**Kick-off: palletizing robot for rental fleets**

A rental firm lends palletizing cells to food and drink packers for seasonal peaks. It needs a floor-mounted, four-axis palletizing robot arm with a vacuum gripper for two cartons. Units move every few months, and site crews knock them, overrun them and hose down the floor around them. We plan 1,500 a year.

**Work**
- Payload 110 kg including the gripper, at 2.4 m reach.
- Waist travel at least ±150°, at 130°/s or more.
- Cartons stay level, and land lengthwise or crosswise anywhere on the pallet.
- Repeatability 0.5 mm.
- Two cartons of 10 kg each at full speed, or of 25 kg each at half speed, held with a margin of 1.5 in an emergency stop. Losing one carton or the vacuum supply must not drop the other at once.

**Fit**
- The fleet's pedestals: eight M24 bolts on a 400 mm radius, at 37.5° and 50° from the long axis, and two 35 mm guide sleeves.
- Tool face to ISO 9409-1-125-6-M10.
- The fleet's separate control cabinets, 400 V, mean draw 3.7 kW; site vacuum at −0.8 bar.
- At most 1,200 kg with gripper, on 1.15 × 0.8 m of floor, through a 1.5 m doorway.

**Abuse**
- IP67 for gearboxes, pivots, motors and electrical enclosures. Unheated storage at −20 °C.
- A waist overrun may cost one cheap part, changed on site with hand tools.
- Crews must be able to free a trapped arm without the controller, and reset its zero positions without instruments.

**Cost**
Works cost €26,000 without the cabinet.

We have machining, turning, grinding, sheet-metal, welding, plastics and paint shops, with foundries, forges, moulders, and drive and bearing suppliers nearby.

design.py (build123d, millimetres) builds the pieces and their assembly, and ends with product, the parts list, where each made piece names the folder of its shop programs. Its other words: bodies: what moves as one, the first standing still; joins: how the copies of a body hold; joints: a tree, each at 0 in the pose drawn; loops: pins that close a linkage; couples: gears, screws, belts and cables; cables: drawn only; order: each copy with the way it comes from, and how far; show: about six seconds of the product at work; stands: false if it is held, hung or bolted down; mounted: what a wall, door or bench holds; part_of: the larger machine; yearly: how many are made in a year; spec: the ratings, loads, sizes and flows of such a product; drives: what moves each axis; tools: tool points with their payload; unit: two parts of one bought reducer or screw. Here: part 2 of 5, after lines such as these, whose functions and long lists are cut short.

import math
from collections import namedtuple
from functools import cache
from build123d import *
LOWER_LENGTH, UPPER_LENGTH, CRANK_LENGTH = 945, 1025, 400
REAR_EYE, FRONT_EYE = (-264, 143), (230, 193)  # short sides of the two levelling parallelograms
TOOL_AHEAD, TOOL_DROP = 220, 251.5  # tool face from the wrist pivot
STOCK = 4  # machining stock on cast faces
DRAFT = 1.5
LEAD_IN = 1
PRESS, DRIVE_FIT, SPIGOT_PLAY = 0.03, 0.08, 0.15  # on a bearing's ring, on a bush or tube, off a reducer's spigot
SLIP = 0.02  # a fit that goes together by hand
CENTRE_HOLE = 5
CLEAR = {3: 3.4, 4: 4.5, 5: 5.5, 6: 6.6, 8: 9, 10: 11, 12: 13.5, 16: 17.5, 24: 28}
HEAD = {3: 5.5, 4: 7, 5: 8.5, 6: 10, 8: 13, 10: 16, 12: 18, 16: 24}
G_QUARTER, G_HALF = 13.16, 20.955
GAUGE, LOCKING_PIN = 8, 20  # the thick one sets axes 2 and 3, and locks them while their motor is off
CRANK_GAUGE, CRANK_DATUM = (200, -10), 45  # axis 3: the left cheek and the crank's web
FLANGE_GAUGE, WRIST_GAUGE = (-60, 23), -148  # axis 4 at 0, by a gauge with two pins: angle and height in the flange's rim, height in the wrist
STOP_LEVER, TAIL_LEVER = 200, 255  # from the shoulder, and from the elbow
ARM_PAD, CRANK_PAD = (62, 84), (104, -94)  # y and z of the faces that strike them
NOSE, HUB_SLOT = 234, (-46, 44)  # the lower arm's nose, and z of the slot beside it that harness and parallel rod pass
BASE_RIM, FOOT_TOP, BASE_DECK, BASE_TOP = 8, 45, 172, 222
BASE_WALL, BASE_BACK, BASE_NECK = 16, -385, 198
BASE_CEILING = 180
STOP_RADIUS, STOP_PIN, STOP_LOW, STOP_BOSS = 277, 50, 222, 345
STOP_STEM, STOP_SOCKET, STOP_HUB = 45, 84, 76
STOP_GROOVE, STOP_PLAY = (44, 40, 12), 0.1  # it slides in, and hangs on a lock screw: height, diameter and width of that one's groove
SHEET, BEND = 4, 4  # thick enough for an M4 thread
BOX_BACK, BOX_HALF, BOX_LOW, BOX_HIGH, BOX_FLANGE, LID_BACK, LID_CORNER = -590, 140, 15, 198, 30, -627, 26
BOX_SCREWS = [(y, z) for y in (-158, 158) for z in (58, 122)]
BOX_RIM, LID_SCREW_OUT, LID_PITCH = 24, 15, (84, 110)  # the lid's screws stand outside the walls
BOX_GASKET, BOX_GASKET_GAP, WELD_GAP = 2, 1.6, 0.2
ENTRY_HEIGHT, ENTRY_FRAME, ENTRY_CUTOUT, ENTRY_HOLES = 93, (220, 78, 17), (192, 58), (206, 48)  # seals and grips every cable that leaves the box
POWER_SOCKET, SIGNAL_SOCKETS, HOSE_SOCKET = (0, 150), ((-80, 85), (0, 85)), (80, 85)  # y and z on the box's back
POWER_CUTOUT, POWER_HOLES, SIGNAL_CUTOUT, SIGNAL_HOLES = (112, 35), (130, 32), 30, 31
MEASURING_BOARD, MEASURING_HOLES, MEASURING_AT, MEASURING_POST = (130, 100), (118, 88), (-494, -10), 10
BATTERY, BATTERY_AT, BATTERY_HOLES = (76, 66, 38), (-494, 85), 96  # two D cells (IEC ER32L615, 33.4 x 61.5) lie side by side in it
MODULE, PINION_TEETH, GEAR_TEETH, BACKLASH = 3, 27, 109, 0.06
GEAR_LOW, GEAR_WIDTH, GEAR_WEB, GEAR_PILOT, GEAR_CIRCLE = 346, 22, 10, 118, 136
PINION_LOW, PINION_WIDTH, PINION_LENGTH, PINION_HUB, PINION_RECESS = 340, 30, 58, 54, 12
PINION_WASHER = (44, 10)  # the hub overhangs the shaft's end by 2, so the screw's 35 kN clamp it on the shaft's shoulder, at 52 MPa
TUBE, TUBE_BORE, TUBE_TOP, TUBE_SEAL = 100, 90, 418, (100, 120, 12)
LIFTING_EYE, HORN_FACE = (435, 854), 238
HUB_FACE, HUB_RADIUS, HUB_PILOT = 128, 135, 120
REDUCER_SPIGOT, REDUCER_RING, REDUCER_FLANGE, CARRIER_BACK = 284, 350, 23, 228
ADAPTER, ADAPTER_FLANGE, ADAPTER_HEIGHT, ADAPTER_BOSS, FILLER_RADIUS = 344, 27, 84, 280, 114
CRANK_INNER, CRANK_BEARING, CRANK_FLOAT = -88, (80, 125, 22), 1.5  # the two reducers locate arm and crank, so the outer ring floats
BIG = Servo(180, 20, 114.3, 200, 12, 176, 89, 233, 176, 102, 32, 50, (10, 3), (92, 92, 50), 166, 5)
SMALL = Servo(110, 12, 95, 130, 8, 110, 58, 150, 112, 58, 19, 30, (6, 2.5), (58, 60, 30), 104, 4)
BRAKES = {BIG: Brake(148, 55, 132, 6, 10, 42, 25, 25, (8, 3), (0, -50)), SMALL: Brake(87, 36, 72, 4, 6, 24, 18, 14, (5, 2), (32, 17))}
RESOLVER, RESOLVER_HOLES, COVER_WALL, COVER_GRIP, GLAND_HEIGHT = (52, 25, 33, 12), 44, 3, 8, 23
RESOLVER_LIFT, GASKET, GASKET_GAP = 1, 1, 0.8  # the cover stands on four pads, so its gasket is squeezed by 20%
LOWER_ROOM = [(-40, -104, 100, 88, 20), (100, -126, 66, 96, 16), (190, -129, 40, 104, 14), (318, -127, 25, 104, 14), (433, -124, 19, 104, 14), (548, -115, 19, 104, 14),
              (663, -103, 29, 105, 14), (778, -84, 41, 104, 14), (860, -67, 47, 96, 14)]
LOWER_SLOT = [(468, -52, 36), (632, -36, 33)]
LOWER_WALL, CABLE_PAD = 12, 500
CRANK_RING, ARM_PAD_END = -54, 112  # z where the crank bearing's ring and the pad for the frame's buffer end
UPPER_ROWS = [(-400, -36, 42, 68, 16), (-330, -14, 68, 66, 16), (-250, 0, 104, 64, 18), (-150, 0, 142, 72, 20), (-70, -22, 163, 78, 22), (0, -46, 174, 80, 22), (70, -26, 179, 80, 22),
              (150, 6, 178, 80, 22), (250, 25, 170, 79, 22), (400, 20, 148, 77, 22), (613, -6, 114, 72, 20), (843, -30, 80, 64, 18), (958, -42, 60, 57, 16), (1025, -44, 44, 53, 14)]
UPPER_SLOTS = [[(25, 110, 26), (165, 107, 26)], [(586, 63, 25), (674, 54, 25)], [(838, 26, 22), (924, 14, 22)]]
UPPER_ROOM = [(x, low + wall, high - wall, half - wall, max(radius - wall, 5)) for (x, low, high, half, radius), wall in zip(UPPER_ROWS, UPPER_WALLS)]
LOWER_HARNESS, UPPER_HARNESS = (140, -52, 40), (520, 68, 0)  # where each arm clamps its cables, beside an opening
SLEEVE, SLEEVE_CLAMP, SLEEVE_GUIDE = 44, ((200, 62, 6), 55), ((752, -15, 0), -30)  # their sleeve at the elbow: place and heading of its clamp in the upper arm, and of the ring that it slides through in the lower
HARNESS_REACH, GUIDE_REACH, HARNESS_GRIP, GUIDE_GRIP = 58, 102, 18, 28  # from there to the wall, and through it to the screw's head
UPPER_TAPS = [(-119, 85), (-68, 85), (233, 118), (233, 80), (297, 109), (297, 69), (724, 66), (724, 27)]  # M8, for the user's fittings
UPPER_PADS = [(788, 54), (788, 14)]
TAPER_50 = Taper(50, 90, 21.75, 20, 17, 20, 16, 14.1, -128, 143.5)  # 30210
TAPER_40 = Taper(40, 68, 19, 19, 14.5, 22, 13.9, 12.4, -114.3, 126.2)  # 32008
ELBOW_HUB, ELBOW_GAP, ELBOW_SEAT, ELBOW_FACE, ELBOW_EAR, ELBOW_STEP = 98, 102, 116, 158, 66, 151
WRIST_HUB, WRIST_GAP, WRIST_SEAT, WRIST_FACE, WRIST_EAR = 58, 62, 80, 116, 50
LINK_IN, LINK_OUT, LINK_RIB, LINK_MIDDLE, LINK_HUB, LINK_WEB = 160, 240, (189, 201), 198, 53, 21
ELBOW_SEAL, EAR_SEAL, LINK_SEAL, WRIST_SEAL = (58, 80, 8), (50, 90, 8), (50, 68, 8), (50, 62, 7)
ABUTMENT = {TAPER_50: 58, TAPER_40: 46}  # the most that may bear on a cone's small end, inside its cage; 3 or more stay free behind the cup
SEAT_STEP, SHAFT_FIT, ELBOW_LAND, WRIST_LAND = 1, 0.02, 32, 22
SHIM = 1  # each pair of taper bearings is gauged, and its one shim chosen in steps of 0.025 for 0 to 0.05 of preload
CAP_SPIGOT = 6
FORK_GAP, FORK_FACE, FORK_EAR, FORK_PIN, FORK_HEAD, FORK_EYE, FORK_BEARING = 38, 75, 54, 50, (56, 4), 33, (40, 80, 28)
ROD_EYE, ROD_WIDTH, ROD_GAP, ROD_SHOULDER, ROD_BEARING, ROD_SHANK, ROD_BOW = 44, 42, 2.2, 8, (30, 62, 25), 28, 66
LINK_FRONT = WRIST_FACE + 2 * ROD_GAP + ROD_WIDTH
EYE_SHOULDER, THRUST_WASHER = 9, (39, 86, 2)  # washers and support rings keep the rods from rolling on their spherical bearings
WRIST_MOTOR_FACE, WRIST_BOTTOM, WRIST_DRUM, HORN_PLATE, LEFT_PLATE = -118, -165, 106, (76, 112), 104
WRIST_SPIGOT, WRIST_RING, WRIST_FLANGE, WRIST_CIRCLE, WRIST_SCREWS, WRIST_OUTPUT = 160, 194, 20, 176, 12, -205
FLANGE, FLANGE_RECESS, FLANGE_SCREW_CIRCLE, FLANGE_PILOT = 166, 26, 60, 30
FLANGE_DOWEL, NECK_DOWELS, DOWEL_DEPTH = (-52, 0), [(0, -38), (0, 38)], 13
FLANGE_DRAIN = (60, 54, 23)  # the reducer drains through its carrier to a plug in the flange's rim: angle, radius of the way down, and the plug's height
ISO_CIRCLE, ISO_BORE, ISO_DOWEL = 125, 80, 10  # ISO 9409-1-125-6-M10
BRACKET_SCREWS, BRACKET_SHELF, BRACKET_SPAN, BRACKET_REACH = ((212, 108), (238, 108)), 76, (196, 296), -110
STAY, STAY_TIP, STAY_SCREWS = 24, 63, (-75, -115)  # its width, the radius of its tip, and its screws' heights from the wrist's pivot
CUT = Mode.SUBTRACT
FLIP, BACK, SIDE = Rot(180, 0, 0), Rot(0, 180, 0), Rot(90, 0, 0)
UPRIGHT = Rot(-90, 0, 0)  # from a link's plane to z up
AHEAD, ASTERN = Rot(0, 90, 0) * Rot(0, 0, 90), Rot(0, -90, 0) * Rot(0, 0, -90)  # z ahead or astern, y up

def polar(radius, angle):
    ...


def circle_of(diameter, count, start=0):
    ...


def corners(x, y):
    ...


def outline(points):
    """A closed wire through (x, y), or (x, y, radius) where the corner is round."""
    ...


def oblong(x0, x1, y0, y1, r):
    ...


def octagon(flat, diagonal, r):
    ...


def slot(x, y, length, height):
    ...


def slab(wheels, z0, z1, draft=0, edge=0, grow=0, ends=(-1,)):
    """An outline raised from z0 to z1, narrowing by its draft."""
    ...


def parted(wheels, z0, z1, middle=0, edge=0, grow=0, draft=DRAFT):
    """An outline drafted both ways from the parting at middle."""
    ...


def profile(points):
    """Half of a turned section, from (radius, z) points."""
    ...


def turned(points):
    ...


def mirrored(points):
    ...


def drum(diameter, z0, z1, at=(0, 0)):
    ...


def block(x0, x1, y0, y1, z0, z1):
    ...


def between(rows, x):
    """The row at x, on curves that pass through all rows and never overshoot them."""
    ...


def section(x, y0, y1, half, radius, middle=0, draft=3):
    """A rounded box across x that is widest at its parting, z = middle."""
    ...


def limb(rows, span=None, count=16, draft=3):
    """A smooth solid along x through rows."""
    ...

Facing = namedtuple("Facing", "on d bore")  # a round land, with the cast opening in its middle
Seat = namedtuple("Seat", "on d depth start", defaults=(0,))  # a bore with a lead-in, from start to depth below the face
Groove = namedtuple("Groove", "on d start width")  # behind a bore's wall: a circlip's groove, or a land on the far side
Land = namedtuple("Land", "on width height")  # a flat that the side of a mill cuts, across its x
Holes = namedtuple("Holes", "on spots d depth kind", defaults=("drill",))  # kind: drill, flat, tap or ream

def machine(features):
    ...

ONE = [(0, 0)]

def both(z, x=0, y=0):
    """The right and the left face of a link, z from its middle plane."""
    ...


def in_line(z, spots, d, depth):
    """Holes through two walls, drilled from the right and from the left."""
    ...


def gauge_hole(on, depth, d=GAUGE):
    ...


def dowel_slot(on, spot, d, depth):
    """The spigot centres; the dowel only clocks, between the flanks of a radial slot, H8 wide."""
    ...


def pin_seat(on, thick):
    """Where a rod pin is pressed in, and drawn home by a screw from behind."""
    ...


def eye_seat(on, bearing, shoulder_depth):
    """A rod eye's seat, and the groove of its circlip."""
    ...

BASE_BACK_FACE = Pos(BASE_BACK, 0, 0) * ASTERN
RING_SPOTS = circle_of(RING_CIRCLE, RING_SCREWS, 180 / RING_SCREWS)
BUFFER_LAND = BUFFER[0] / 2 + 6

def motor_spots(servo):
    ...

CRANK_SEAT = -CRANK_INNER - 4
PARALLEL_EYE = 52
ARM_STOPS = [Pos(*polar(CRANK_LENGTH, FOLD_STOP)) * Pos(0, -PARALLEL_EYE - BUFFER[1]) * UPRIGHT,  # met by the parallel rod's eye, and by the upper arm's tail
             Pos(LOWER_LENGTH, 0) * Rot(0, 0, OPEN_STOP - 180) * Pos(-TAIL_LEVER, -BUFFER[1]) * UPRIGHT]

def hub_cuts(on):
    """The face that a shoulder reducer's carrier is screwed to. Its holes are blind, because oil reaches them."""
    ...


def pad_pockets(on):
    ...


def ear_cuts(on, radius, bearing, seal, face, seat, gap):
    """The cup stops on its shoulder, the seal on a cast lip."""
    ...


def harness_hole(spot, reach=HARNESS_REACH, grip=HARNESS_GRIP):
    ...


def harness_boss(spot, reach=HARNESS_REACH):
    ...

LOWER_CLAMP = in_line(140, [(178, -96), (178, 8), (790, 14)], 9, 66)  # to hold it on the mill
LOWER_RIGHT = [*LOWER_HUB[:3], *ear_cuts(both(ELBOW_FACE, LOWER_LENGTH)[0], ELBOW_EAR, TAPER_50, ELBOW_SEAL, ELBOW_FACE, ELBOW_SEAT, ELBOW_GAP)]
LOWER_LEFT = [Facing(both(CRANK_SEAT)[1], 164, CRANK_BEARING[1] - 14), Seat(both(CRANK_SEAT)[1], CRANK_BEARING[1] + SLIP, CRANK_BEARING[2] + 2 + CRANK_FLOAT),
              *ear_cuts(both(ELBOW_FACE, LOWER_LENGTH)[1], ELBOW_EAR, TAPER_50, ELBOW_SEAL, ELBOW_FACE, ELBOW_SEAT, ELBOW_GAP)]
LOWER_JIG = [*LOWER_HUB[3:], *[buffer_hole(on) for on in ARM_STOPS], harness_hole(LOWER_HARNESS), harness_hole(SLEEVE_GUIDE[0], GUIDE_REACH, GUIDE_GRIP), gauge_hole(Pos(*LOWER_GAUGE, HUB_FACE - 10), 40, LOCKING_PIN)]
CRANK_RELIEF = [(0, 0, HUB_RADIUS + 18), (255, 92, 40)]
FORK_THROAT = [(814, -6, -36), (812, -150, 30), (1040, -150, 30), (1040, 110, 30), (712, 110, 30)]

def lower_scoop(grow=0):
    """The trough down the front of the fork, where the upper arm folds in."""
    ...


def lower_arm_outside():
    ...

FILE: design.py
@cache
def lower_arm_cores():
    """The room, and the openings that carry it."""
    with BuildPart() as room:
        add(limb(LOWER_ROOM, count=14))
        add(parted([(0, 0, HUB_RADIUS - 16)], -70, 90.5, edge=12))
        add(pad_pockets(ARM_STOPS[0]))
        add(slab(CRANK_RELIEF, LOWER_WALL - CRANK_SEAT, -150, -6, grow=LOWER_WALL), mode=CUT)
        add(slab([(0, 0, 78)], -90, CRANK_RING, 5, 4), mode=CUT)
        add(parted(FORK_THROAT, -140, 140, grow=LOWER_WALL), mode=CUT)
        add([lower_scoop(LOWER_WALL), harness_boss(LOWER_HARNESS), harness_boss(SLEEVE_GUIDE[0], GUIDE_REACH)], mode=CUT)
    return [room.part, parted(FORK_THROAT, -ELBOW_GAP, ELBOW_GAP), lower_scoop(), parted(LOWER_SLOT, -150, 150, grow=3),
            parted([(782, -56, 30), (846, -26, 30)], -58, 58, edge=10), parted(oblong(-10, 80, -180, -90, 26), -68, 36, edge=20),
            parted([(-NOSE - 4, -76, 16), (-80, -76, 16), (72, 70, 16), (72, 146, 16), (-NOSE - 4, 146, 16)], *HUB_SLOT, edge=8),
            slab([(0, 0, CRANK_BEARING[1] / 2 - 6)], -40, -120, 2), parted([(LOWER_LENGTH, 0, ELBOW_SEAL[1] / 2)], -190, 190, grow=-1.5)]


@cache
def make_lower_arm():
    with BuildPart() as arm:
        add(lower_arm_outside())
        for core in lower_arm_cores():
            add(core, mode=CUT)
        machine([*LOWER_CLAMP, *LOWER_RIGHT, *LOWER_LEFT, *LOWER_JIG])
    return arm.part


# ================================================================ upper arm
def fork_cuts(x, k):
    """One ear of a fork: its face and the pin's bore. The left one takes the pin's head."""
    on, head = both(FORK_FACE, x)[k], k * FORK_HEAD[1]
    return [Facing(on, 2 * FORK_EAR + 4, FORK_PIN - 8), *[Seat(on, FORK_HEAD[0] + 1, head)] * k, Seat(on, FORK_PIN, FORK_FACE - FORK_GAP + 2, head)]


def fork_gap(wheels):
    return parted(wheels, -FORK_GAP, FORK_GAP)


ELBOW_BORES, WRIST_BORES = [[t.bore + SEAT_STEP * k for k in steps] for t, steps in ((TAPER_50, (2, 1)), (TAPER_40, (1, 2)))]  # right and left: the elbow's shaft comes from the right, the wrist's from the left


def upper_cuts(k):
    elbow, wrist = both(ELBOW_HUB)[k], both(WRIST_HUB, UPPER_LENGTH)[k]
    return [Facing(elbow, 118, TAPER_50.bore - 8), Seat(elbow, ELBOW_BORES[k], ELBOW_LAND + 2), Facing(wrist, 99, TAPER_40.bore - 8), Seat(wrist, WRIST_BORES[k], WRIST_LAND + 2), *fork_cuts(-CRANK_LENGTH, k)]


def upper_side(x, y, k, proud=0):
    return both(round(between(UPPER_ROWS, x)[3]) + proud, x, y)[k]


UPPER_RIGHT, UPPER_LEFT = upper_cuts(0), upper_cuts(1)
UPPER_CLAMP = [Holes(upper_side(x, y, k, 2), ONE, 8, 20, "tap") for x, y in UPPER_TAPS for k in (0, 1)]
LOCK_DEPTH = FORK_EAR - FORK_PIN / 2 + 6
TAIL_LOCK = Pos(-CRANK_LENGTH - FORK_EAR, 0, 56) * ASTERN
UPPER_JIG = [*[Holes(upper_side(x, y, 1, 6), ONE, 8, 20, "tap") for x, y in UPPER_PADS], Holes(TAIL_LOCK, ONE, 10, LOCK_DEPTH, "tap"), harness_hole(UPPER_HARNESS), harness_hole(SLEEVE_CLAMP[0])]


@cache
def upper_arm_outside():
    with BuildPart() as arm:
        add(limb(UPPER_ROWS, count=26))
        add(parted([(0, 0, 58)], -ELBOW_HUB - STOCK, ELBOW_HUB + STOCK))
        add(parted([(UPPER_LENGTH, 0, 50)], -WRIST_HUB - STOCK, WRIST_HUB + STOCK))
        add(parted([(-CRANK_LENGTH, 0, FORK_EAR + 1)], -FORK_FACE - STOCK, FORK_FACE + STOCK))
        add(parted(oblong(-246, -30, 8, 58, 10), -92, 92, edge=5))  # ribs from the hub along the tail
        add(Solid.make_loft([section(*row) for row in ((0, -24, 56, 94, 6), (190, 26, 52, 77, 6))], ruled=True))  # and ahead of it, where they die into the sides
        add([slab(slot(-170, 33, 96, 24), way * 80, way * 100, -10) for way in (1, -1)], mode=CUT)
        add([slab([(x, y, 15)], -40, upper_side(x, y, 1, 6).position.Z, 8) for x, y in UPPER_PADS])
        add([upper_side(x, y, k, 2) * slab([(0, 0, 12)], -12, 0, 8) for x, y, k in [*[(*spot, k) for spot in UPPER_TAPS for k in (0, 1)], (*UPPER_HARNESS[:2], 0), (*SLEEVE_CLAMP[0][:2], 0)]])
        add(parted(oblong(-332, -240, 50, 106, 8), -44, 44, edge=5))  # the lug on the tail
    return arm.part


def hub_core(journal, hub, land):
    """It leaves stock on a shaft's two lands, and room between them."""
    r = journal / 2
    half = [(r + STOCK, hub - land), (r - STOCK + 0.5, hub - land), (r - STOCK - 0.5, hub + 32), (0, hub + 32)]
    return turned([*mirrored(half), *half])


@cache
def upper_arm_cores():
    with BuildPart() as room:
        add(limb(UPPER_ROOM, (-280, 972), 23))
        add([drum(86, -100, 100), harness_boss(UPPER_HARNESS), harness_boss(SLEEVE_CLAMP[0])], mode=CUT)
        add(parted(oblong(-300, BUFFER_LAND - TAIL_LEVER, -20, 20, 8), -80, 80), mode=CUT)  # thicker where it strikes its buffer
    return [room.part, fork_gap([(-480, -76, 20), (-276, -52, 20), (-294, 46, -44), (-356, 96, 20), (-480, 96, 20)]),
            *[parted(wheels, -115, 115, grow=2) for wheels in UPPER_SLOTS],
            parted(oblong(95, 215, -60, 45, 12), -48, 48, edge=10), parted(oblong(884, 966, -90, 110, 12), -30, 30, edge=10), parted(oblong(728, 804, 62, 140, 12), -26, 26, edge=10),
            hub_core(TAPER_50.bore, ELBOW_HUB, ELBOW_LAND), Pos(UPPER_LENGTH, 0) * hub_core(TAPER_40.bore, WRIST_HUB, WRIST_LAND),
            parted([(-CRANK_LENGTH, 0, FORK_PIN / 2 - 2)], -105, 105)]


@cache
def make_upper_arm():
    with BuildPart() as arm:
        add(upper_arm_outside())
        for core in upper_arm_cores():
            add(core, mode=CUT)
        machine([*UPPER_CLAMP, *UPPER_RIGHT, *UPPER_LEFT, *UPPER_JIG])
    return arm.part


# ================================================================ crank: rows of x, y from, y to, half width, corner radius, z of its middle
CRANK_ROWS = [(130, 16, 96, 16, 8, -106), (175, 6, 90, 30, 10, -94), (215, -12, 82, 42, 12, -82), (262, -22, 76, 50, 12, -72), (305, -18, 66, 44, 12, -52), (345, -30, 58, 32, 12, -40)]
CRANK_WEB = [(0, 0, HUB_RADIUS - 5), (206, 18, 76)]  # between the lower arm and the cheek
CRANK_HUB = both(HUB_FACE)[1]
CRANK_LOCK = Pos(CRANK_LENGTH + FORK_EAR, 0, 56) * AHEAD
CRANK_CLAMP = [Holes(Pos(0, 0, CRANK_INNER), [(0, 0), (148, -48), (104, 90)], 9, 42), *in_line(FORK_FACE + 5, [(336, 42)], 9, FORK_FACE + 7)]  # to hold it on the mill
CRANK_LEFT = [*hub_cuts(CRANK_HUB), gauge_hole(Pos(*CRANK_GAUGE, 1 - HUB_FACE) * FLIP, 24, LOCKING_PIN), *fork_cuts(CRANK_LENGTH, 1)]
CRANK_RIGHT = fork_cuts(CRANK_LENGTH, 0)
CRANK_STUB = (CRANK_INNER + 6, CRANK_INNER + 6 + CRANK_BEARING[2])
CRANK_JIG = [Holes(CRANK_LOCK, ONE, 10, LOCK_DEPTH, "tap")]


@cache
def crank_casting():
    with BuildPart() as crank:
        add(slab(CRANK_WEB, CRANK_INNER, -HUB_FACE + 1, edge=5, ends=(0, -1)))
        add(drum(2 * HUB_RADIUS - 24, -HUB_FACE - STOCK, -110))
        add(limb(CRANK_ROWS, count=12, draft=1))
        add(slab(oblong(STOP_LEVER - 36, STOP_LEVER + 36, 66, CRANK_PAD[0], 6), 2 - HUB_FACE, CRANK_PAD[1] + 34, edge=4, ends=(0, -1)))  # strikes the frame's buffer
        add(slab([(CRANK_LENGTH, 0, FORK_EAR - 3), (296, 34, 30)], 3 - FORK_FACE, FORK_FACE - 3, edge=7, ends=(0, -1)))
        add(drum(2 * FORK_EAR, -FORK_FACE - STOCK, FORK_FACE + STOCK, (CRANK_LENGTH, 0)))
        add(fork_gap([(220, -110, 20), (480, -110, 20), (480, 90, 20), (378, 90, 20), (322, 26, -16), (220, -54, 20)]), mode=CUT)
        add(drum(FORK_PIN - 2 * STOCK, -90, 90, (CRANK_LENGTH, 0)), mode=CUT)
        add(drum(CRANK_BEARING[0] + 10, CRANK_INNER - 1, CRANK_STUB[1] + STOCK))
        add(slab([(0, 0, 26)], CRANK_STUB[1] + STOCK + 1, CRANK_INNER - 12, 3, 8), mode=CUT)
        add(slab([(0, 0, 36)], -HUB_FACE - STOCK - 1, CRANK_INNER - 24, 3, 6), mode=CUT)
        add(slab([(200, 38, 18), (248, 32, 20)], -HUB_FACE - 1, -72, 3, 12), mode=CUT)  # cores out the knee
    return crank.part


@cache
def make_crank():
    r, (z0, z1) = (CRANK_BEARING[0] + PRESS) / 2, CRANK_STUB
    with BuildPart() as crank:
        add(crank_casting())
        revolve(profile([(r, z0), (r + 8, z0), (r + 8, z1 + 6), (0, z1 + 6), (0, z1), (r - LEAD_IN, z1), (r, z1 - LEAD_IN)]), Axis.Z, mode=CUT)  # the bearing's journal
        machine([*CRANK_CLAMP, *CRANK_LEFT, *CRANK_RIGHT, *CRANK_JIG])
    return crank.part


# ================================================================ rods
def rod_rows(length, flare, shank, bow=0):
    """A shank (half depth, half width, radius) that swells into its eyes, and may bow aside."""
    shape = [(22, 0, flare), (75, 0.22, [(a + 2 * b) / 3 for a, b in zip(flare, shank)]), (135, 0.7, shank), (200, 0.98, shank), (260, 1, shank)]
    rows = [(x, bow * f - d, bow * f + d, w, r) for x, f, (d, w, r) in shape]
    return rows + [(length - x, *rest) for x, *rest in reversed(rows)]


def rod_casting(length, rows, radius, half, bearing):
    with BuildPart() as rod:
        add(limb(rows, count=27, draft=4))
        add([parted([(x, 0, radius)], -half - 3, half + 3, draft=2) for x in (0, length)])
        for x in (0, length):
            add(parted([(x, 0, bearing[1] / 2 - 8)], -half - 4, half + 4, draft=-3), mode=CUT)
    return rod.part


def rod_cuts(length, radius, half, bearing, depth, sides):
    """The features of the right and the left side; each eye is bored from the side named."""
    faces = [[both(half, x)[k] for x in (0, length)] for k in (0, 1)]
    return [[cut for on, side in zip(faces[k], sides) for cut in [Facing(on, 2 * radius + 4, bearing[1] - 16), *(eye_seat(on, bearing, depth) if side == k else [Seat(on, bearing[1] - EYE_SHOULDER, 2 * half - depth + 1)])]] for k in (0, 1)]


PARALLEL_ROD = (LOWER_LENGTH, rod_rows(LOWER_LENGTH, (42, 30, 10), (27, 23, 10)), PARALLEL_EYE, FORK_EYE, FORK_BEARING)
LOWER_ROD = (LOWER_LENGTH, rod_rows(LOWER_LENGTH, (32, 20, 8), (24, 20, 8), ROD_BOW), ROD_EYE, ROD_WIDTH / 2, ROD_BEARING)
UPPER_ROD = (UPPER_LENGTH, rod_rows(UPPER_LENGTH, (32, 18, 8), (18, 15, 8)), ROD_EYE, ROD_WIDTH / 2, ROD_BEARING)
PARALLEL_CUTS = rod_cuts(LOWER_LENGTH, *PARALLEL_ROD[2:], FORK_EYE + FORK_BEARING[2] / 2, (0, 0))
LOWER_ROD_CUTS = rod_cuts(LOWER_LENGTH, *LOWER_ROD[2:], ROD_WIDTH - ROD_SHOULDER, (0, 0))
UPPER_ROD_CUTS = rod_cuts(UPPER_LENGTH, *UPPER_ROD[2:], ROD_WIDTH - ROD_SHOULDER, (1, 0))


def rod_clamp(length, rows, radius, *_):
    """A screw holds the casting by each of these while its eyes are bored"""
    _, low, high, half, _ = between(rows, radius + 28)
    return Holes(Pos(0, 0, math.ceil(half)), [(x, (low + high) / 2) for x in (radius + 28, length - radius - 28)], CLEAR[6], 2 * math.ceil(half) + 2)


def finished_rod(sizes, cuts):
    with BuildPart() as rod:
        add(rod_casting(*sizes))
        machine([rod_clamp(*sizes), *cuts[0], *cuts[1]])
    return rod.part


def make_parallel_rod():
    return finished_rod(PARALLEL_ROD, PARALLEL_CUTS)


def make_lower_rod():
    return finished_rod(LOWER_ROD, LOWER_ROD_CUTS)


def make_upper_rod():
    return finished_rod(UPPER_ROD, UPPER_ROD_CUTS)


# ================================================================ elbow link
AT_LINK_REAR, AT_LINK_FRONT = Pos(*REAR_EYE, HORN_FACE), Pos(*FRONT_EYE, LINK_FRONT) * FLIP
LINK_EYE = 50

LINK_CLAMP = Holes(Pos(0, 0, LINK_MIDDLE + LINK_WEB), [(-190, 128), (160, 158), (-66, 20)], 8.5, 2 * LINK_WEB + 2)  # to hold it on the mill
LINK_RIGHT = [Facing(Pos(0, 0, LINK_OUT), 2 * LINK_HUB + 6, 54), Seat(Pos(0, 0, LINK_OUT), TAPER_40.outside - PRESS, LINK_OUT - LINK_RIB[1]), Seat(Pos(0, 0, LINK_OUT), 61, LINK_OUT - LINK_RIB[0] + 1, LINK_OUT - LINK_RIB[1]),
              *pin_seat(AT_LINK_REAR, LINK_EYE)[:3], pin_seat(AT_LINK_FRONT, LINK_EYE + 4)[3]]
LINK_LEFT = [Facing(Pos(0, 0, LINK_IN) * FLIP, 2 * LINK_HUB + 6, 54), Seat(Pos(0, 0, LINK_IN) * FLIP, TAPER_40.outside - PRESS, LINK_RIB[0] - LINK_IN), *pin_seat(AT_LINK_FRONT, LINK_EYE + 4)[:3], pin_seat(AT_LINK_REAR, LINK_EYE + 7)[3]]


@cache
def link_casting():
    with BuildPart() as link:
        add(parted([(0, 0, 40), (*FRONT_EYE, 34), (*REAR_EYE, 34)], LINK_MIDDLE - LINK_WEB, LINK_MIDDLE + LINK_WEB, LINK_MIDDLE, 7, draft=4))
        add(parted([(-4, 86, 24), (112, 148, 12), (-140, 124, 12)], LINK_MIDDLE - LINK_WEB - 1, LINK_MIDDLE + LINK_WEB + 1, LINK_MIDDLE, draft=-8), mode=CUT)
        add(parted([(0, 0, LINK_HUB)], LINK_IN - 3, LINK_OUT + 3, LINK_MIDDLE, draft=2))
        add(parted([(*REAR_EYE, ROD_EYE + 2)], HORN_FACE - LINK_EYE - 7, HORN_FACE + 3, LINK_MIDDLE, 2, draft=2))
        add(parted([(*FRONT_EYE, ROD_EYE + 2)], LINK_FRONT - 3, LINK_FRONT + LINK_EYE + 4, LINK_MIDDLE, 2, draft=2))
        add(parted([(0, 0, 27)], LINK_IN - 4, LINK_OUT + 4, LINK_MIDDLE, draft=-3), mode=CUT)
    return link.part


def make_elbow_link():
    with BuildPart() as link:
        add(link_casting())
        machine([LINK_CLAMP, *LINK_RIGHT, *LINK_LEFT])
    return link.part


# ================================================================ wrist housing
TOOL_AXIS = Pos(TOOL_AHEAD, 0, 0) * UPRIGHT
AT_WRIST_HORN = Pos(*FRONT_EYE, WRIST_FACE)
WRIST_SPOTS = circle_of(WRIST_CIRCLE, WRIST_SCREWS, 15)
WRIST_TOP, WRIST_UNDER = TOOL_AXIS * Pos(0, 0, WRIST_MOTOR_FACE), TOOL_AXIS * Pos(0, 0, WRIST_BOTTOM) * FLIP
AT_BRACKET = Pos(0, 0, HORN_PLATE[0]) * BACK
WRIST_FILLERS = [TOOL_AXIS * Rot(0, 0, turn) * Pos(WRIST_DRUM + 1, 0, WRIST_BOTTOM + 20) * AHEAD for turn in (0, -30)]  # oil goes in at one, air out at the other; it drains through the tool flange
STAY_SPOTS = [(TOOL_AHEAD, y) for y in STAY_SCREWS]
WRIST_CLAMP = [*in_line(HORN_PLATE[1], [(52, -36), (112, -80)], 8.5, 46), Holes(Pos(0, 0, HORN_PLATE[1]), [(186, 126)], 8.5, 38)]  # to hold it on the mill
WRIST_RIGHT = [*ear_cuts(both(WRIST_FACE)[0], WRIST_EAR, TAPER_40, WRIST_SEAL, WRIST_FACE, WRIST_SEAT, WRIST_GAP), *pin_seat(AT_WRIST_HORN, WRIST_FACE - HORN_PLATE[0])[:3]]
WRIST_LEFT = [*ear_cuts(both(WRIST_FACE)[1], WRIST_EAR, TAPER_40, WRIST_SEAL, WRIST_FACE, WRIST_SEAT, WRIST_GAP), pin_seat(AT_WRIST_HORN, WRIST_FACE - HORN_PLATE[0])[3]]
WRIST_BELOW = [Facing(WRIST_UNDER, 2 * WRIST_DRUM + 4, WRIST_SPIGOT - 8), Seat(WRIST_UNDER, WRIST_SPIGOT, 18), Seat(WRIST_UNDER, SMALL.spigot, WRIST_MOTOR_FACE - WRIST_BOTTOM + 1, 24),
               Holes(WRIST_UNDER, WRIST_SPOTS, 8, 17, "tap"), *[Land(on, 30, 30) for on in WRIST_FILLERS]]
WRIST_PAD = Groove(WRIST_UNDER, 151, WRIST_MOTOR_FACE - WRIST_BOTTOM, 5)
WRIST_JIG = [Holes(WRIST_TOP, motor_spots(SMALL), 8, 15, "tap"), Holes(AT_BRACKET, [(-x, y) for x, y in BRACKET_SCREWS], 6, 12, "tap"), *[Holes(on, ONE, G_QUARTER, 34, "tap") for on in WRIST_FILLERS],
             gauge_hole(TOOL_AXIS * Rot(0, 0, FLANGE_GAUGE[0]) * Pos(WRIST_DRUM, 0, WRIST_GAUGE) * AHEAD, 8), Holes(Pos(0, 0, HORN_PLATE[1]), STAY_SPOTS, 6, 15, "tap")]


@cache
def wrist_casting():
    with BuildPart() as wrist:
        add(TOOL_AXIS * turned([(0, WRIST_BOTTOM - STOCK), (WRIST_DRUM, WRIST_BOTTOM - STOCK), (WRIST_DRUM, -128, 8), (84, -122), (0, -122)]))
        add([TOOL_AXIS * drum(149, -130, WRIST_MOTOR_FACE + 3), *[on * drum(26, STOCK, -8) for on in WRIST_FILLERS]])
        add(slab([(0, 0, WRIST_EAR - 4), (140, -132, 20), (228, -134, 18), (*FRONT_EYE, ROD_EYE - 2), (98, 86, -58)], *HORN_PLATE, edge=7, ends=(0, -1)))
        add(slab([(0, 0, WRIST_EAR - 4), (140, -132, 20), (190, -136, 14)], -WRIST_GAP - 6, -LEFT_PLATE, edge=7, ends=(0, -1)))
        add(slab([(58, -44, 21), (106, -82, 17)], -LEFT_PLATE - 1, 8 - LEFT_PLATE, 10, 3), mode=CUT)
        add(slab([(62, -76, 8), (132, -142, 8), (150, -130, 8), (72, -66, 8)], -80, 86))  # web under the arm's tip
        add([drum(2 * WRIST_EAR, way * WRIST_GAP, way * (WRIST_FACE + STOCK)) for way in (1, -1)])
        add(drum(2 * ROD_EYE + 4, HORN_PLATE[0], WRIST_FACE + STOCK, FRONT_EYE))
        add(drum(WRIST_SEAL[1] - 2 * STOCK, -130, 130), mode=CUT)
        add(TOOL_AXIS * turned([(0, WRIST_BOTTOM - 5), (WRIST_SPIGOT / 2 - STOCK, WRIST_BOTTOM - 5), (WRIST_SPIGOT / 2 - STOCK, WRIST_BOTTOM + 24, 4), (SMALL.spigot / 2 - STOCK, WRIST_BOTTOM + 24),
                                (SMALL.spigot / 2 - STOCK, -110), (0, -110)]), mode=CUT)
    return wrist.part


def make_wrist_housing():
    with BuildPart() as wrist:
        add(wrist_casting())
        machine([*WRIST_CLAMP, *WRIST_RIGHT, *WRIST_LEFT, *WRIST_BELOW, WRIST_PAD, *WRIST_JIG])
    return wrist.part


# ================================================================ turned pieces: half sections as (radius, z) or (radius, z, corner radius)
def revolved(points, *features):
    with BuildPart() as piece:
        revolve(profile(points), Axis.Z)
        machine(features)
    return piece.part


def sleeve(bore, outside, length, edge=0.5):
    r, R = bore / 2, outside / 2
    return [(r + edge, 0), (R - edge, 0), (R, edge), (R, length - edge), (R - edge, length), (r + edge, length), (r, length - edge), (r, edge)]


def shaft_seats(t, hub, land, collar, cone):
    """From the hub's far face: the two seats, and the collar that stops on the hub, carries a seal and bears on the near cone."""
    r, abutment = t.bore / 2, ABUTMENT[t] / 2
    far, near = [(t.bore + SEAT_STEP * k + SHAFT_FIT) / 2 for k in (1, 2)]
    return [(r, -hub), (far, 1 - hub), (far, hub - land - 3), (near, hub - land - 2), (near, hub), (collar / 2, hub), *cage_room(t, collar, cone), (abutment, cone - 0.5), (abutment - 0.5, cone), (r, cone, 0.5)]


def cage_room(t, collar, cone):
    """Where a seal's land is wider than a cone's abutment may be, it steps down 5 short of the cone."""
    return [(collar / 2, cone - 7), (ABUTMENT[t] / 2, cone - 5)] * (collar > ABUTMENT[t])


def nut_end(t, thread, end):
    """A bearing's journal ends in the relief and the thread of its lock nut."""
    r = t.bore / 2
    return [(r, thread - 3), (r - 1.2, thread - 3), (r - 1.2, thread), (r, thread + 1.2), (r, end - 1.2), (r - 1.2, end)]


def centred(end):
    return [(CENTRE_HOLE / 2, end), (0, end - CENTRE_HOLE / 2 * math.sqrt(3))]


ELBOW_NUT, WRIST_NUT, LINK_NUT = ELBOW_SEAT + TAPER_50.width, WRIST_SEAT + TAPER_40.width, LINK_RIB[1] + TAPER_40.width
ELBOW_END, WRIST_END = LINK_NUT + 11, WRIST_NUT + 10
ELBOW_CONE, WRIST_CONE = ELBOW_NUT - TAPER_50.inner, WRIST_NUT - TAPER_40.inner
ELBOW_THREAD, WRIST_THREAD = nut_end(TAPER_50, ELBOW_NUT - 0.75, ELBOW_STEP), nut_end(TAPER_40, WRIST_NUT - 1, WRIST_END) + centred(WRIST_END)
ELBOW_SHAFT = [*mirrored(ELBOW_THREAD + centred(ELBOW_STEP)), *shaft_seats(TAPER_50, ELBOW_HUB, ELBOW_LAND, ELBOW_SEAL[0], ELBOW_CONE), *ELBOW_THREAD, (TAPER_40.bore / 2, ELBOW_STEP, 0.5),
               *nut_end(TAPER_40, LINK_NUT - 1, ELBOW_END), *centred(ELBOW_END)]
WRIST_SHAFT = [*mirrored(shaft_seats(TAPER_40, WRIST_HUB, WRIST_LAND, WRIST_SEAL[0], WRIST_CONE) + WRIST_THREAD), *WRIST_THREAD]
SHAFT_THREADS = {"elbow": [(50, ELBOW_NUT - 0.75, ELBOW_STEP), (50, 0.75 - ELBOW_NUT, -ELBOW_STEP), (40, LINK_NUT - 1, ELBOW_END)], "wrist": [(40, WRIST_NUT - 1, WRIST_END), (40, 1 - WRIST_NUT, -WRIST_END)]}
NUT_PITCH = 1.5


def make_elbow_shaft():
    return revolved(ELBOW_SHAFT)


def make_wrist_shaft():
    return revolved(WRIST_SHAFT)


# The pin is pressed in from the left up to its head. A bush slides into the right ear, and its screw clamps the bearing against the pin's shoulder.
FORK_CLAMP, FORK_TIP, FORK_JOURNAL = FORK_BEARING[2] / 2, FORK_FACE - 15, FORK_BEARING[0] - SLIP
FORK_PIN_SECTION = [(0, -FORK_FACE), (FORK_HEAD[0] / 2 - 1, -FORK_FACE), (FORK_HEAD[0] / 2, 1 - FORK_FACE), (FORK_HEAD[0] / 2, FORK_HEAD[1] - FORK_FACE), ((FORK_PIN + PRESS) / 2, FORK_HEAD[1] - FORK_FACE),
                    ((FORK_PIN + PRESS) / 2, -FORK_CLAMP - 2), (FORK_PIN / 2 - 1, -FORK_CLAMP), (FORK_JOURNAL / 2, -FORK_CLAMP), (FORK_JOURNAL / 2, FORK_TIP - 4), (FORK_JOURNAL / 2 - 2, FORK_TIP), (0, FORK_TIP)]
FORK_PIN_HOLES = [Holes(Pos(0, 0, FORK_TIP), ONE, 10, 23, "tap"), Holes(both(FORK_FACE)[1], ONE, 12, 20, "tap")]  # for the bush's screw, and for the puller
FORK_BUSH = [(FORK_BEARING[0] / 2, FORK_CLAMP + 1), (FORK_BEARING[0] / 2 + 1, FORK_CLAMP), (FORK_PIN / 2 - 1, FORK_CLAMP), ((FORK_PIN - SLIP) / 2, FORK_CLAMP + 2), ((FORK_PIN - SLIP) / 2, FORK_FACE - 1),
             (FORK_PIN / 2 - 1, FORK_FACE), (11.2, FORK_FACE), (5.5, FORK_FACE - 5.7), (5.5, FORK_TIP + 2), (FORK_BEARING[0] / 2, FORK_TIP + 2)]


def flanged_bush(bore, seat, length, flange, thick, edge, barb=()):
    """Pressed in up to its flange, which lies under z = 0."""
    r, R = bore / 2, (seat + DRIVE_FIT) / 2
    return [(r + edge, -thick), (flange / 2, -thick), (flange / 2, 0), (R, 0), *(barb or [(R, length - 1)]), (R - 1, length), (r + 1, length), (r, length - 1), (r, edge - thick)]


SUPPORT_RING = flanged_bush(FORK_PIN + 0.2, FORK_BEARING[1] - EYE_SHOULDER, 16, 78, 2, 1.5)


def make_fork_pin():
    return revolved(FORK_PIN_SECTION, *FORK_PIN_HOLES)


def make_fork_bush():
    return revolved(FORK_BUSH)


def make_support_ring():
    return revolved(SUPPORT_RING)


def make_thrust_washer():
    with BuildPart() as washer:
        with BuildSketch():
            Circle(THRUST_WASHER[1] / 2)
            Circle(THRUST_WASHER[0] / 2, mode=CUT)
        extrude(amount=THRUST_WASHER[2])
    return washer.part


ROD_COLLAR = ROD_GAP + ROD_SHOULDER
ROD_CLAMP = ROD_COLLAR + ROD_BEARING[2]
ROD_COVER_TOP = 2 * ROD_GAP + ROD_WIDTH + 6
ROD_PIN = [(0, -ROD_SHANK), (14, -ROD_SHANK), (15 + PRESS / 2, 2 - ROD_SHANK), (15 + PRESS / 2, 0), (19, 0), (19, ROD_COLLAR), (15, ROD_COLLAR), (15, ROD_CLAMP - 1.5), (14, ROD_CLAMP - 0.5), (0, ROD_CLAMP - 0.5)]
ROD_PIN_HOLES = [Holes(Pos(0, 0, ROD_CLAMP - 0.5), ONE, 10, 21, "tap"), Holes(Pos(0, 0, -ROD_SHANK) * FLIP, ONE, 10, 20, "tap")]
ROD_COVER = [(5.5, ROD_CLAMP), (19, ROD_CLAMP), (19, ROD_COVER_TOP - 6, 0.4), (ROD_EYE - 1, ROD_COVER_TOP - 6), (ROD_EYE - 1, ROD_COVER_TOP, 3), (11.2, ROD_COVER_TOP), (5.5, ROD_COVER_TOP - 5.7)]


def make_rod_pin():
    return revolved(ROD_PIN, *ROD_PIN_HOLES)


def make_rod_cover():
    return revolved(ROD_COVER)


ELBOW_SPACER = sleeve(TAPER_50.bore + 0.1, ELBOW_SEAL[0], ELBOW_CONE - SHIM - ELBOW_HUB)
PIVOT_SPACER = sleeve(TAPER_40.bore + 0.1, LINK_SEAL[0], LINK_RIB[0] - TAPER_40.width - ELBOW_STEP)  # on a cone's large end
LINK_SPACER = sleeve(TAPER_40.bore + 0.1, ABUTMENT[TAPER_40], LINK_RIB[1] - SHIM - LINK_RIB[0])
SEAL_END, CONE_END = [sleeve(TAPER_40.bore + 0.1, outside, WRIST_CONE - SHIM - WRIST_HUB) for outside in (WRIST_SEAL[0], ABUTMENT[TAPER_40])]
WRIST_SPACER = [*SEAL_END[:3], *cage_room(TAPER_40, WRIST_SEAL[0], WRIST_CONE - WRIST_HUB), *CONE_END[3:]]


def make_elbow_spacer():
    return revolved(ELBOW_SPACER)


def make_pivot_spacer():
    return revolved(PIVOT_SPACER)


def make_wrist_spacer():
    return revolved(WRIST_SPACER)


def make_link_spacer():
    return revolved(LINK_SPACER)


BRAKE_SPACERS = {s: sleeve(b.bore + 0.1, b.bore + 3, b.length + RESOLVER_LIFT - b.hub_length, 0.3) for s, b in BRAKES.items()}  # the resolver's nut clamps the brake's hub through it


def make_brake_spacer():
    return revolved(BRAKE_SPACERS[BIG])


def make_wrist_brake_spacer():
    return revolved(BRAKE_SPACERS[SMALL])


def cap(bore, rim, crown):
    r = (bore + PRESS) / 2
    return [(0, -CAP_SPIGOT), (r - 1, -CAP_SPIGOT), (r, 1 - CAP_SPIGOT), (r, 0), (rim, 0), *crown]


ELBOW_CAP = cap(TAPER_50.outside, 49, [(49, 7, 3), (24, 7, 1), (24, 12, 2), (0, 12)])
PIVOT_CAP = cap(TAPER_40.outside, 46, [(46, 6, 4), (0, 6)])


def make_elbow_cap():
    return revolved(ELBOW_CAP)


def make_pivot_cap():
    return revolved(PIVOT_CAP)


def grooved(radius, floor, z, width, ramp=0):
    """A groove in a turned section, about z."""
    return [(radius, z - width / 2 - ramp), (floor, z - width / 2), (floor, z + width / 2), (radius, z + width / 2 + ramp)]


STOP_RECESS = ((STOP_STEM - STOP_PLAY) / 2, STOP_GROOVE[1] / 2, STOP_BOSS + STOP_GROOVE[0], STOP_GROOVE[2])
STOP_SECTION = [(0, STOP_LOW), (STOP_PIN / 2 - 3, STOP_LOW), (STOP_PIN / 2, STOP_LOW + 3), (STOP_PIN / 2, STOP_BOSS), (STOP_RECESS[0], STOP_BOSS), *grooved(*STOP_RECESS),
                (STOP_RECESS[0], STOP_BOSS + STOP_SOCKET - 2), (STOP_STEM / 2 - 1, STOP_BOSS + STOP_SOCKET), (0, STOP_BOSS + STOP_SOCKET)]
TUBE_FOOT = BASE_CEILING + 4
BARB, BARB_AT, BARB_GROOVE, BARB_PLAY = 0.6, 18, 5, 0.2  # the bush shrinks in the cold, so it hangs by a barb in a groove of the tube
BUSH_SEAT, BARB_TIP = (TUBE_BORE + DRIVE_FIT) / 2, TUBE_BORE / 2 + BARB
TUBE_GROOVE = (TUBE_BORE / 2, BARB_TIP + BARB_PLAY, TUBE_FOOT - 8 + BARB_AT - BARB_PLAY + BARB_GROOVE / 2, BARB_GROOVE)
TUBE_SECTION = [(TUBE_BORE / 2 + 2, TUBE_FOOT - 8), (TUBE / 2 + 4, TUBE_FOOT - 8), (TUBE / 2 + 4, TUBE_FOOT), ((TUBE + DRIVE_FIT) / 2, TUBE_FOOT, 0.4), ((TUBE + DRIVE_FIT) / 2, BASE_TOP - 7), (TUBE / 2 - 0.02, BASE_TOP - 5),
                (TUBE / 2 - 0.02, TUBE_TOP - 4), (TUBE / 2 - 1.5, TUBE_TOP), (TUBE_BORE / 2 + 2, TUBE_TOP), (TUBE_BORE / 2, TUBE_TOP - 2), *reversed(grooved(*TUBE_GROOVE)), (TUBE_BORE / 2, TUBE_FOOT - 6)]
TUBE_BUSH = flanged_bush(TUBE_BORE - 10, TUBE_BORE, 24, TUBE + 4, 6, 5, [(BUSH_SEAT, BARB_AT), (BARB_TIP, BARB_AT), (BARB_TIP, BARB_AT + 1.5)])  # keeps the harness off the tube's rim


def make_stop_pin():
    return revolved(STOP_SECTION)


def make_cable_tube():
    return revolved(TUBE_SECTION)


def make_tube_bush():
    return revolved(TUBE_BUSH)


ADAPTER_ROOM = [(BIG.spigot / 2, 52), (114, 52, 10), (122, 9)]  # as cast
ADAPTER_SECTION = [(REDUCER_SPIGOT / 2, 9), (REDUCER_SPIGOT / 2, 1), (REDUCER_SPIGOT / 2 + 1, 0), (ADAPTER / 2 - 1, 0), (ADAPTER / 2, 1), (ADAPTER / 2, ADAPTER_FLANGE - 2), (ADAPTER / 2 - 2, ADAPTER_FLANGE),
                   (ADAPTER_BOSS / 2, ADAPTER_FLANGE, 2), (ADAPTER_BOSS / 2 - 5, ADAPTER_HEIGHT, 5), (BIG.spigot / 2 + 1, ADAPTER_HEIGHT), (BIG.spigot / 2, ADAPTER_HEIGHT - 1), *ADAPTER_ROOM]
FILLERS = [(0, -FILLER_RADIUS), (0, FILLER_RADIUS)]
ADAPTER_HOLES = [Holes(Pos(0, 0, ADAPTER_FLANGE), RING_SPOTS, CLEAR[12], ADAPTER_FLANGE + 2), Holes(Pos(0, 0, ADAPTER_HEIGHT), motor_spots(BIG), 12, 19, "tap"),
                 Holes(Pos(0, 0, ADAPTER_HEIGHT), FILLERS, G_HALF, 18, "tap"), Holes(Pos(0, 0, ADAPTER_HEIGHT), [(x, y * 0.97) for x, y in FILLERS], 10, 46)]


def make_motor_adapter():
    return revolved(ADAPTER_SECTION, *ADAPTER_HOLES)


FLANGE_HEIGHT = TOOL_DROP + WRIST_OUTPUT
FLANGE_SECTION = [(ISO_BORE / 2, 1), (ISO_BORE / 2 + 1, 0), (79, 0), (80, 1), (80, 6), (FLANGE / 2 - 1, 6), (FLANGE / 2, 7), (FLANGE / 2, FLANGE_HEIGHT - 1), (FLANGE / 2 - 1, FLANGE_HEIGHT),
                  (FLANGE_PILOT / 2 + 1, FLANGE_HEIGHT), (FLANGE_PILOT / 2, FLANGE_HEIGHT - 1), (FLANGE_PILOT / 2, FLANGE_RECESS), (ISO_BORE / 2, FLANGE_RECESS)]
ISO_SPOTS, FLANGE_SPOTS = circle_of(ISO_CIRCLE, 6, 30), circle_of(FLANGE_SCREW_CIRCLE, 6)
FLANGE_HOLES = [Holes(FLIP, ISO_SPOTS, 10, 20, "tap"), Holes(FLIP, [(ISO_CIRCLE / 2, 0)], ISO_DOWEL, 12, "ream"), Holes(Pos(0, 0, FLANGE_RECESS) * FLIP, FLANGE_SPOTS, CLEAR[10], 23)]
DRAIN_SPOT = polar(FLANGE_DRAIN[1], FLANGE_DRAIN[0])
FLANGE_PLUG = Rot(0, 0, FLANGE_DRAIN[0]) * Pos(FLANGE / 2 - 4, 0, FLANGE_DRAIN[2]) * AHEAD
FLANGE_BACK = [Holes(Pos(0, 0, FLANGE_HEIGHT), [DRAIN_SPOT], 16, 1.5, "flat"), Holes(Pos(0, 0, FLANGE_HEIGHT), [DRAIN_SPOT], 8, FLANGE_HEIGHT - FLANGE_DRAIN[2] + 2),
               dowel_slot(Pos(0, 0, FLANGE_HEIGHT), FLANGE_DOWEL, ISO_DOWEL, DOWEL_DEPTH)]
FLANGE_RIM = [Holes(FLANGE_PLUG * Pos(0, 0, 4), ONE, 20, 4, "flat"), Holes(FLANGE_PLUG, ONE, G_QUARTER, 15, "tap"), Holes(FLANGE_PLUG, ONE, 8, FLANGE / 2 - FLANGE_DRAIN[1] - 2)]
FLANGE_JIG = [gauge_hole(Rot(0, 0, FLANGE_GAUGE[0]) * Pos(FLANGE / 2, 0, FLANGE_GAUGE[1]) * AHEAD, 10)]


def make_tool_flange():
    return revolved(FLANGE_SECTION, *FLANGE_HOLES, *FLANGE_BACK, *FLANGE_RIM, *FLANGE_JIG)


# ================================================================ waist gears
# Their teeth are hobbed last, in tempered steel, where a gear grinder would finish hardened ones; the flanks bear 520 MPa at the motor's peak
def toothed(teeth):
    """The outline of a spur gear, with a tooth on its x axis."""
    pitch = MODULE * teeth / 2
    base, root, tip = pitch * math.cos(math.radians(20)), pitch - 1.25 * MODULE, pitch + MODULE
    roll = lambda r: math.tan(math.acos(base / r)) - math.acos(base / r) if r > base else 0
    half = lambda r: math.degrees((math.pi * MODULE / 2 - BACKLASH) / (2 * pitch) + roll(pitch) - roll(r))
    first = max(base, root)
    radii = [first + (tip - first) * k / 4 for k in range(5)]
    edges = []
    for k in range(teeth):
        at, step = 360 * k / teeth, 360 / teeth
        for way in (-1, 1):
            edges.append(Edge.make_spline([polar(r, at + way * half(r)) for r in radii]))
            edges += [Edge.make_line(polar(root, at + way * half(first)), polar(first, at + way * half(first)))] if first > root else []
        edges.append(Edge.make_three_point_arc(polar(tip, at - half(tip)), polar(tip, at), polar(tip, at + half(tip))))
        edges.append(Edge.make_three_point_arc(polar(root, at + half(first)), polar(root, at + step / 2), polar(root, at + step - half(first))))
    return Wire(edges)


def cut_teeth(teeth, width):
    extrude(Face(Wire([Edge.make_circle(MODULE * (teeth / 2 + 3))]), [toothed(teeth)]), amount=width, dir=(0, 0, 1), mode=CUT)


GEAR_TIP, PINION_TIP = MODULE * (GEAR_TEETH / 2 + 1), MODULE * (PINION_TEETH / 2 + 1)
GEAR_SECTION = [(GEAR_PILOT / 2, 1), (GEAR_PILOT / 2 + 1, 0), (GEAR_TIP, 0), (GEAR_TIP, GEAR_WIDTH), (GEAR_TIP - 20, GEAR_WIDTH), (GEAR_TIP - 20, GEAR_WEB, 3), (GEAR_PILOT / 2, GEAR_WEB)]
GEAR_HOLES = Holes(Pos(0, 0, GEAR_WEB), circle_of(GEAR_CIRCLE, 6), CLEAR[8], GEAR_WEB + 2)
PINION_SECTION = [(BIG.shaft / 2, PINION_RECESS), (PINION_WASHER[0] / 2 + 1, PINION_RECESS), (PINION_WASHER[0] / 2 + 1, 0), (PINION_TIP, 0), (PINION_TIP, PINION_WIDTH), (PINION_HUB / 2, PINION_WIDTH, 2),
                  (PINION_HUB / 2, PINION_LENGTH - 1), (PINION_HUB / 2 - 1, PINION_LENGTH), (BIG.shaft / 2 + 0.5, PINION_LENGTH), (BIG.shaft / 2, PINION_LENGTH - 0.5)]
WASHER_SINK = 26.9  # for ISO 10642 M12
WASHER_SECTION = [(CLEAR[12] / 2, 0), *sleeve(CLEAR[12], *PINION_WASHER, 1)[1:5], (WASHER_SINK / 2, PINION_WASHER[1]), (CLEAR[12] / 2, PINION_WASHER[1] - (WASHER_SINK - CLEAR[12]) / 2)]


def keyway(shaft, key, z0, z1, play=0.0):
    return block(0, shaft / 2 + key[1] + 10 * play, -key[0] / 2 - play / 2, key[0] / 2 + play / 2, z0, z1)


def make_centre_gear():
    with BuildPart() as gear:
        revolve(profile(GEAR_SECTION), Axis.Z)
        machine([GEAR_HOLES])
        cut_teeth(GEAR_TEETH, GEAR_WIDTH)
    return gear.part


def make_waist_pinion():
    with BuildPart() as pinion:
        revolve(profile(PINION_SECTION), Axis.Z)
        cut_teeth(PINION_TEETH, PINION_WIDTH)
        add(keyway(BIG.shaft, BIG.key, 0, PINION_LENGTH, 0.03), mode=CUT)
    return pinion.part


def make_pinion_washer():
    return revolved(WASHER_SECTION)


# ================================================================ motor covers, die-cast
def cover_spots(servo):
    return circle_of(servo.cover_circle, 4, 45)


AT_GLAND = Pos(0, 2 - BIG.cover[0], GLAND_HEIGHT) * SIDE
GLAND_CUTS = [Holes(AT_GLAND * Pos(0, 0, 2), ONE, 40, 2, "flat"), Holes(AT_GLAND, ONE, 32, 11, "tap")]


def cover_holes(servo):
    return Holes(Pos(0, 0, COVER_GRIP), cover_spots(servo), CLEAR[servo.cover_screw], COVER_GRIP + 2)


def cover_outside(servo):
    flat, diagonal, height = servo.cover
    with BuildPart() as outside:
        add(slab(octagon(flat, diagonal, 14), 0, height, DRAFT, 5))
        add([slab([(x, y, HEAD[servo.cover_screw] / 2 + 0.4)], COVER_GRIP, height + 1, -DRAFT) for x, y in cover_spots(servo)], mode=CUT)
    return outside.part


def cover_room(servo):
    flat, diagonal, height = servo.cover
    with BuildPart() as room:
        add(slab(octagon(flat, diagonal, 14), 0, height - COVER_WALL, DRAFT, 3, -COVER_WALL))
        add([slab([(x, y, servo.cover_screw + 2), (x * 1.2, y * 1.2, servo.cover_screw + 2.5)], -1, height, -2) for x, y in cover_spots(servo)], mode=CUT)
        if servo == BIG:
            add(slab(oblong(-23, 23, -flat - 9, 7 - flat, 4), -1, height, -2), mode=CUT)
    return room.part


def motor_cover(servo):
    with BuildPart() as cover:
        add(cover_outside(servo))
        add(cover_room(servo), mode=CUT)
        machine([cover_holes(servo), *GLAND_CUTS * (servo == BIG)])
    return cover.part


def make_motor_cover():
    return motor_cover(BIG)


def make_wrist_motor_cover():
    return motor_cover(SMALL)


def cover_pad(servo):
    return servo.cover_screw + 2.4


def gasket_edges(servo):
    """The corners of its outline and of its window, and the size of its holes."""
    def eight(flat, diagonal, radius):
        side = diagonal * math.sqrt(2) - flat
        return [(x * c - y * s, x * s + y * c, radius) for c, s in ((1, 0), (0, 1), (-1, 0), (0, -1)) for x, y in ((flat, side), (side, flat))]

    flat, diagonal, _ = servo.cover
    hole = cover_pad(servo) + 0.2
    return eight(flat, diagonal, 14), eight(flat - 4, (servo.cover_circle - hole) / 2 - 3.2, 6), hole


def motor_gasket(servo):
    outside, window, hole = gasket_edges(servo)
    with BuildPart() as gasket:
        extrude(Face(outline(outside), [outline(window)]), amount=GASKET, dir=(0, 0, 1))
        add([drum(hole, 0, GASKET, spot) for spot in cover_spots(servo)], mode=CUT)
    return gasket.part


def make_motor_gasket():
    return motor_gasket(BIG)


def make_wrist_motor_gasket():
    return motor_gasket(SMALL)


# ================================================================ sheet metal
def folded(points, length):
    """Sheet bent along a line of right-angled corners, which is its left face; it is raised along z."""
    points = [Vector(*p) for p in points]
    ways = [(b - a).normalized() for a, b in zip(points, points[1:])]
    rights = [Vector(w.Y, -w.X) * SHEET for w in ways]
    left, right = [tuple(points[0])[:2]], [tuple(points[0] + rights[0])[:2]]
    for k, p in enumerate(points[1:-1]):
        to_left = ways[k].cross(ways[k + 1]).Z > 0
        left.append((p.X, p.Y, BEND if to_left else BEND + SHEET))
        right.append((*tuple(p + rights[k] + rights[k + 1])[:2], BEND + SHEET if to_left else BEND))
    extrude(Face(outline([*left, tuple(points[-1])[:2], tuple(points[-1] + rights[-1])[:2], *reversed(right)])), amount=length, dir=(0, 0, 1))


BOX_HEIGHT = BOX_HIGH - BOX_LOW
AT_BOX_BACK = Pos(BOX_BACK, 0, 0) * ASTERN
BOX_FRONT = BASE_BACK - SHEET - BEND
BOX_MIDDLE, BOX_LENGTH = (BOX_BACK + BOX_FRONT) / 2, BOX_FRONT - BOX_BACK
LID_SPOTS = [(BOX_MIDDLE + x, y) for way in (1, -1) for k in (-1, 0, 1) for x, y in ((k * LID_PITCH[0], way * (BOX_HALF + LID_SCREW_OUT)), (way * (BOX_LENGTH / 2 + LID_SCREW_OUT), k * LID_PITCH[1]))]
SOCKET_SPOTS = [(POWER_SOCKET[0] + x, POWER_SOCKET[1] + y) for x, y in corners(POWER_HOLES[0] / 2, POWER_HOLES[1] / 2)] + [(u + x, v + y) for u, v in SIGNAL_SOCKETS for x, y in corners(SIGNAL_HOLES / 2, SIGNAL_HOLES / 2)]
BOX_TAPS = Holes(AT_BOX_BACK, SOCKET_SPOTS, 4, SHEET + 2, "tap")
MEASURING_SPOTS = [(MEASURING_AT[0] + x, MEASURING_AT[1] + y) for x, y in corners(MEASURING_HOLES[0] / 2, MEASURING_HOLES[1] / 2)]

BATTERY_SPOTS = [(BATTERY_AT[0] + way * BATTERY_HOLES / 2, BATTERY_AT[1]) for way in (1, -1)]
RIM_TOP, FLOOR_HEIGHT, FLOOR_HALF = BOX_HIGH + SHEET, BOX_LOW + SHEET, BOX_HALF - SHEET - WELD_GAP
LID_HEIGHT = RIM_TOP + BOX_GASKET_GAP
AT_ENTRY, ENTRY_SPOTS = Pos(BOX_FRONT, 0, ENTRY_HEIGHT) * AHEAD, corners(ENTRY_HOLES[0] / 2, ENTRY_HOLES[1] / 2)
FLOOR_TAPS = [Holes(Pos(0, 0, FLOOR_HEIGHT), MEASURING_SPOTS + BATTERY_SPOTS, 4, SHEET + 2, "tap"), Holes(AT_ENTRY, ENTRY_SPOTS, 4, SHEET + 2, "tap")]
RIM_TAPS = Holes(Pos(0, 0, SHEET), LID_SPOTS, 4, SHEET + 2, "tap")
RIM_OUTSIDE, RIM_WINDOW = [[(BOX_MIDDLE + x, y, r) for x, y in corners(BOX_LENGTH / 2 + out, BOX_HALF + out)] for out, r in ((BOX_RIM, BOX_RIM), (-SHEET, BEND))]
LID_OUTLINE = [*RIM_OUTSIDE[:1], (LID_BACK + LID_CORNER, BOX_HALF + BOX_RIM, 6), (LID_BACK, BOX_HALF + BOX_RIM - LID_CORNER, 6),
               (LID_BACK, LID_CORNER - BOX_HALF - BOX_RIM, 6), (LID_BACK + LID_CORNER, -BOX_HALF - BOX_RIM, 6), *RIM_OUTSIDE[3:]]


def make_connector_box():
    face = BASE_BACK - SHEET
    with BuildPart() as wall:
        folded([(face, -BOX_HALF - BOX_FLANGE), (face, -BOX_HALF), (BOX_BACK, -BOX_HALF), (BOX_BACK, BOX_HALF), (face, BOX_HALF), (face, BOX_HALF + BOX_FLANGE)], BOX_HEIGHT)
    with BuildPart() as box:
        add(Pos(0, 0, BOX_LOW) * wall.part)
        add(AT_BOX_BACK * Pos(*POWER_SOCKET) * slab(oblong(-POWER_CUTOUT[0] / 2, POWER_CUTOUT[0] / 2, -POWER_CUTOUT[1] / 2, POWER_CUTOUT[1] / 2, 3), 1, -5), mode=CUT)
        add([AT_BOX_BACK * drum(d, 1, -5, spot) for spot, d in [*[(s, SIGNAL_CUTOUT) for s in SIGNAL_SOCKETS], (HOSE_SOCKET, 33)]], mode=CUT)
        add([BASE_BACK_FACE * drum(CLEAR[6], -1, 5, spot) for spot in BOX_SCREWS], mode=CUT)
        machine([BOX_TAPS])
    return box.part
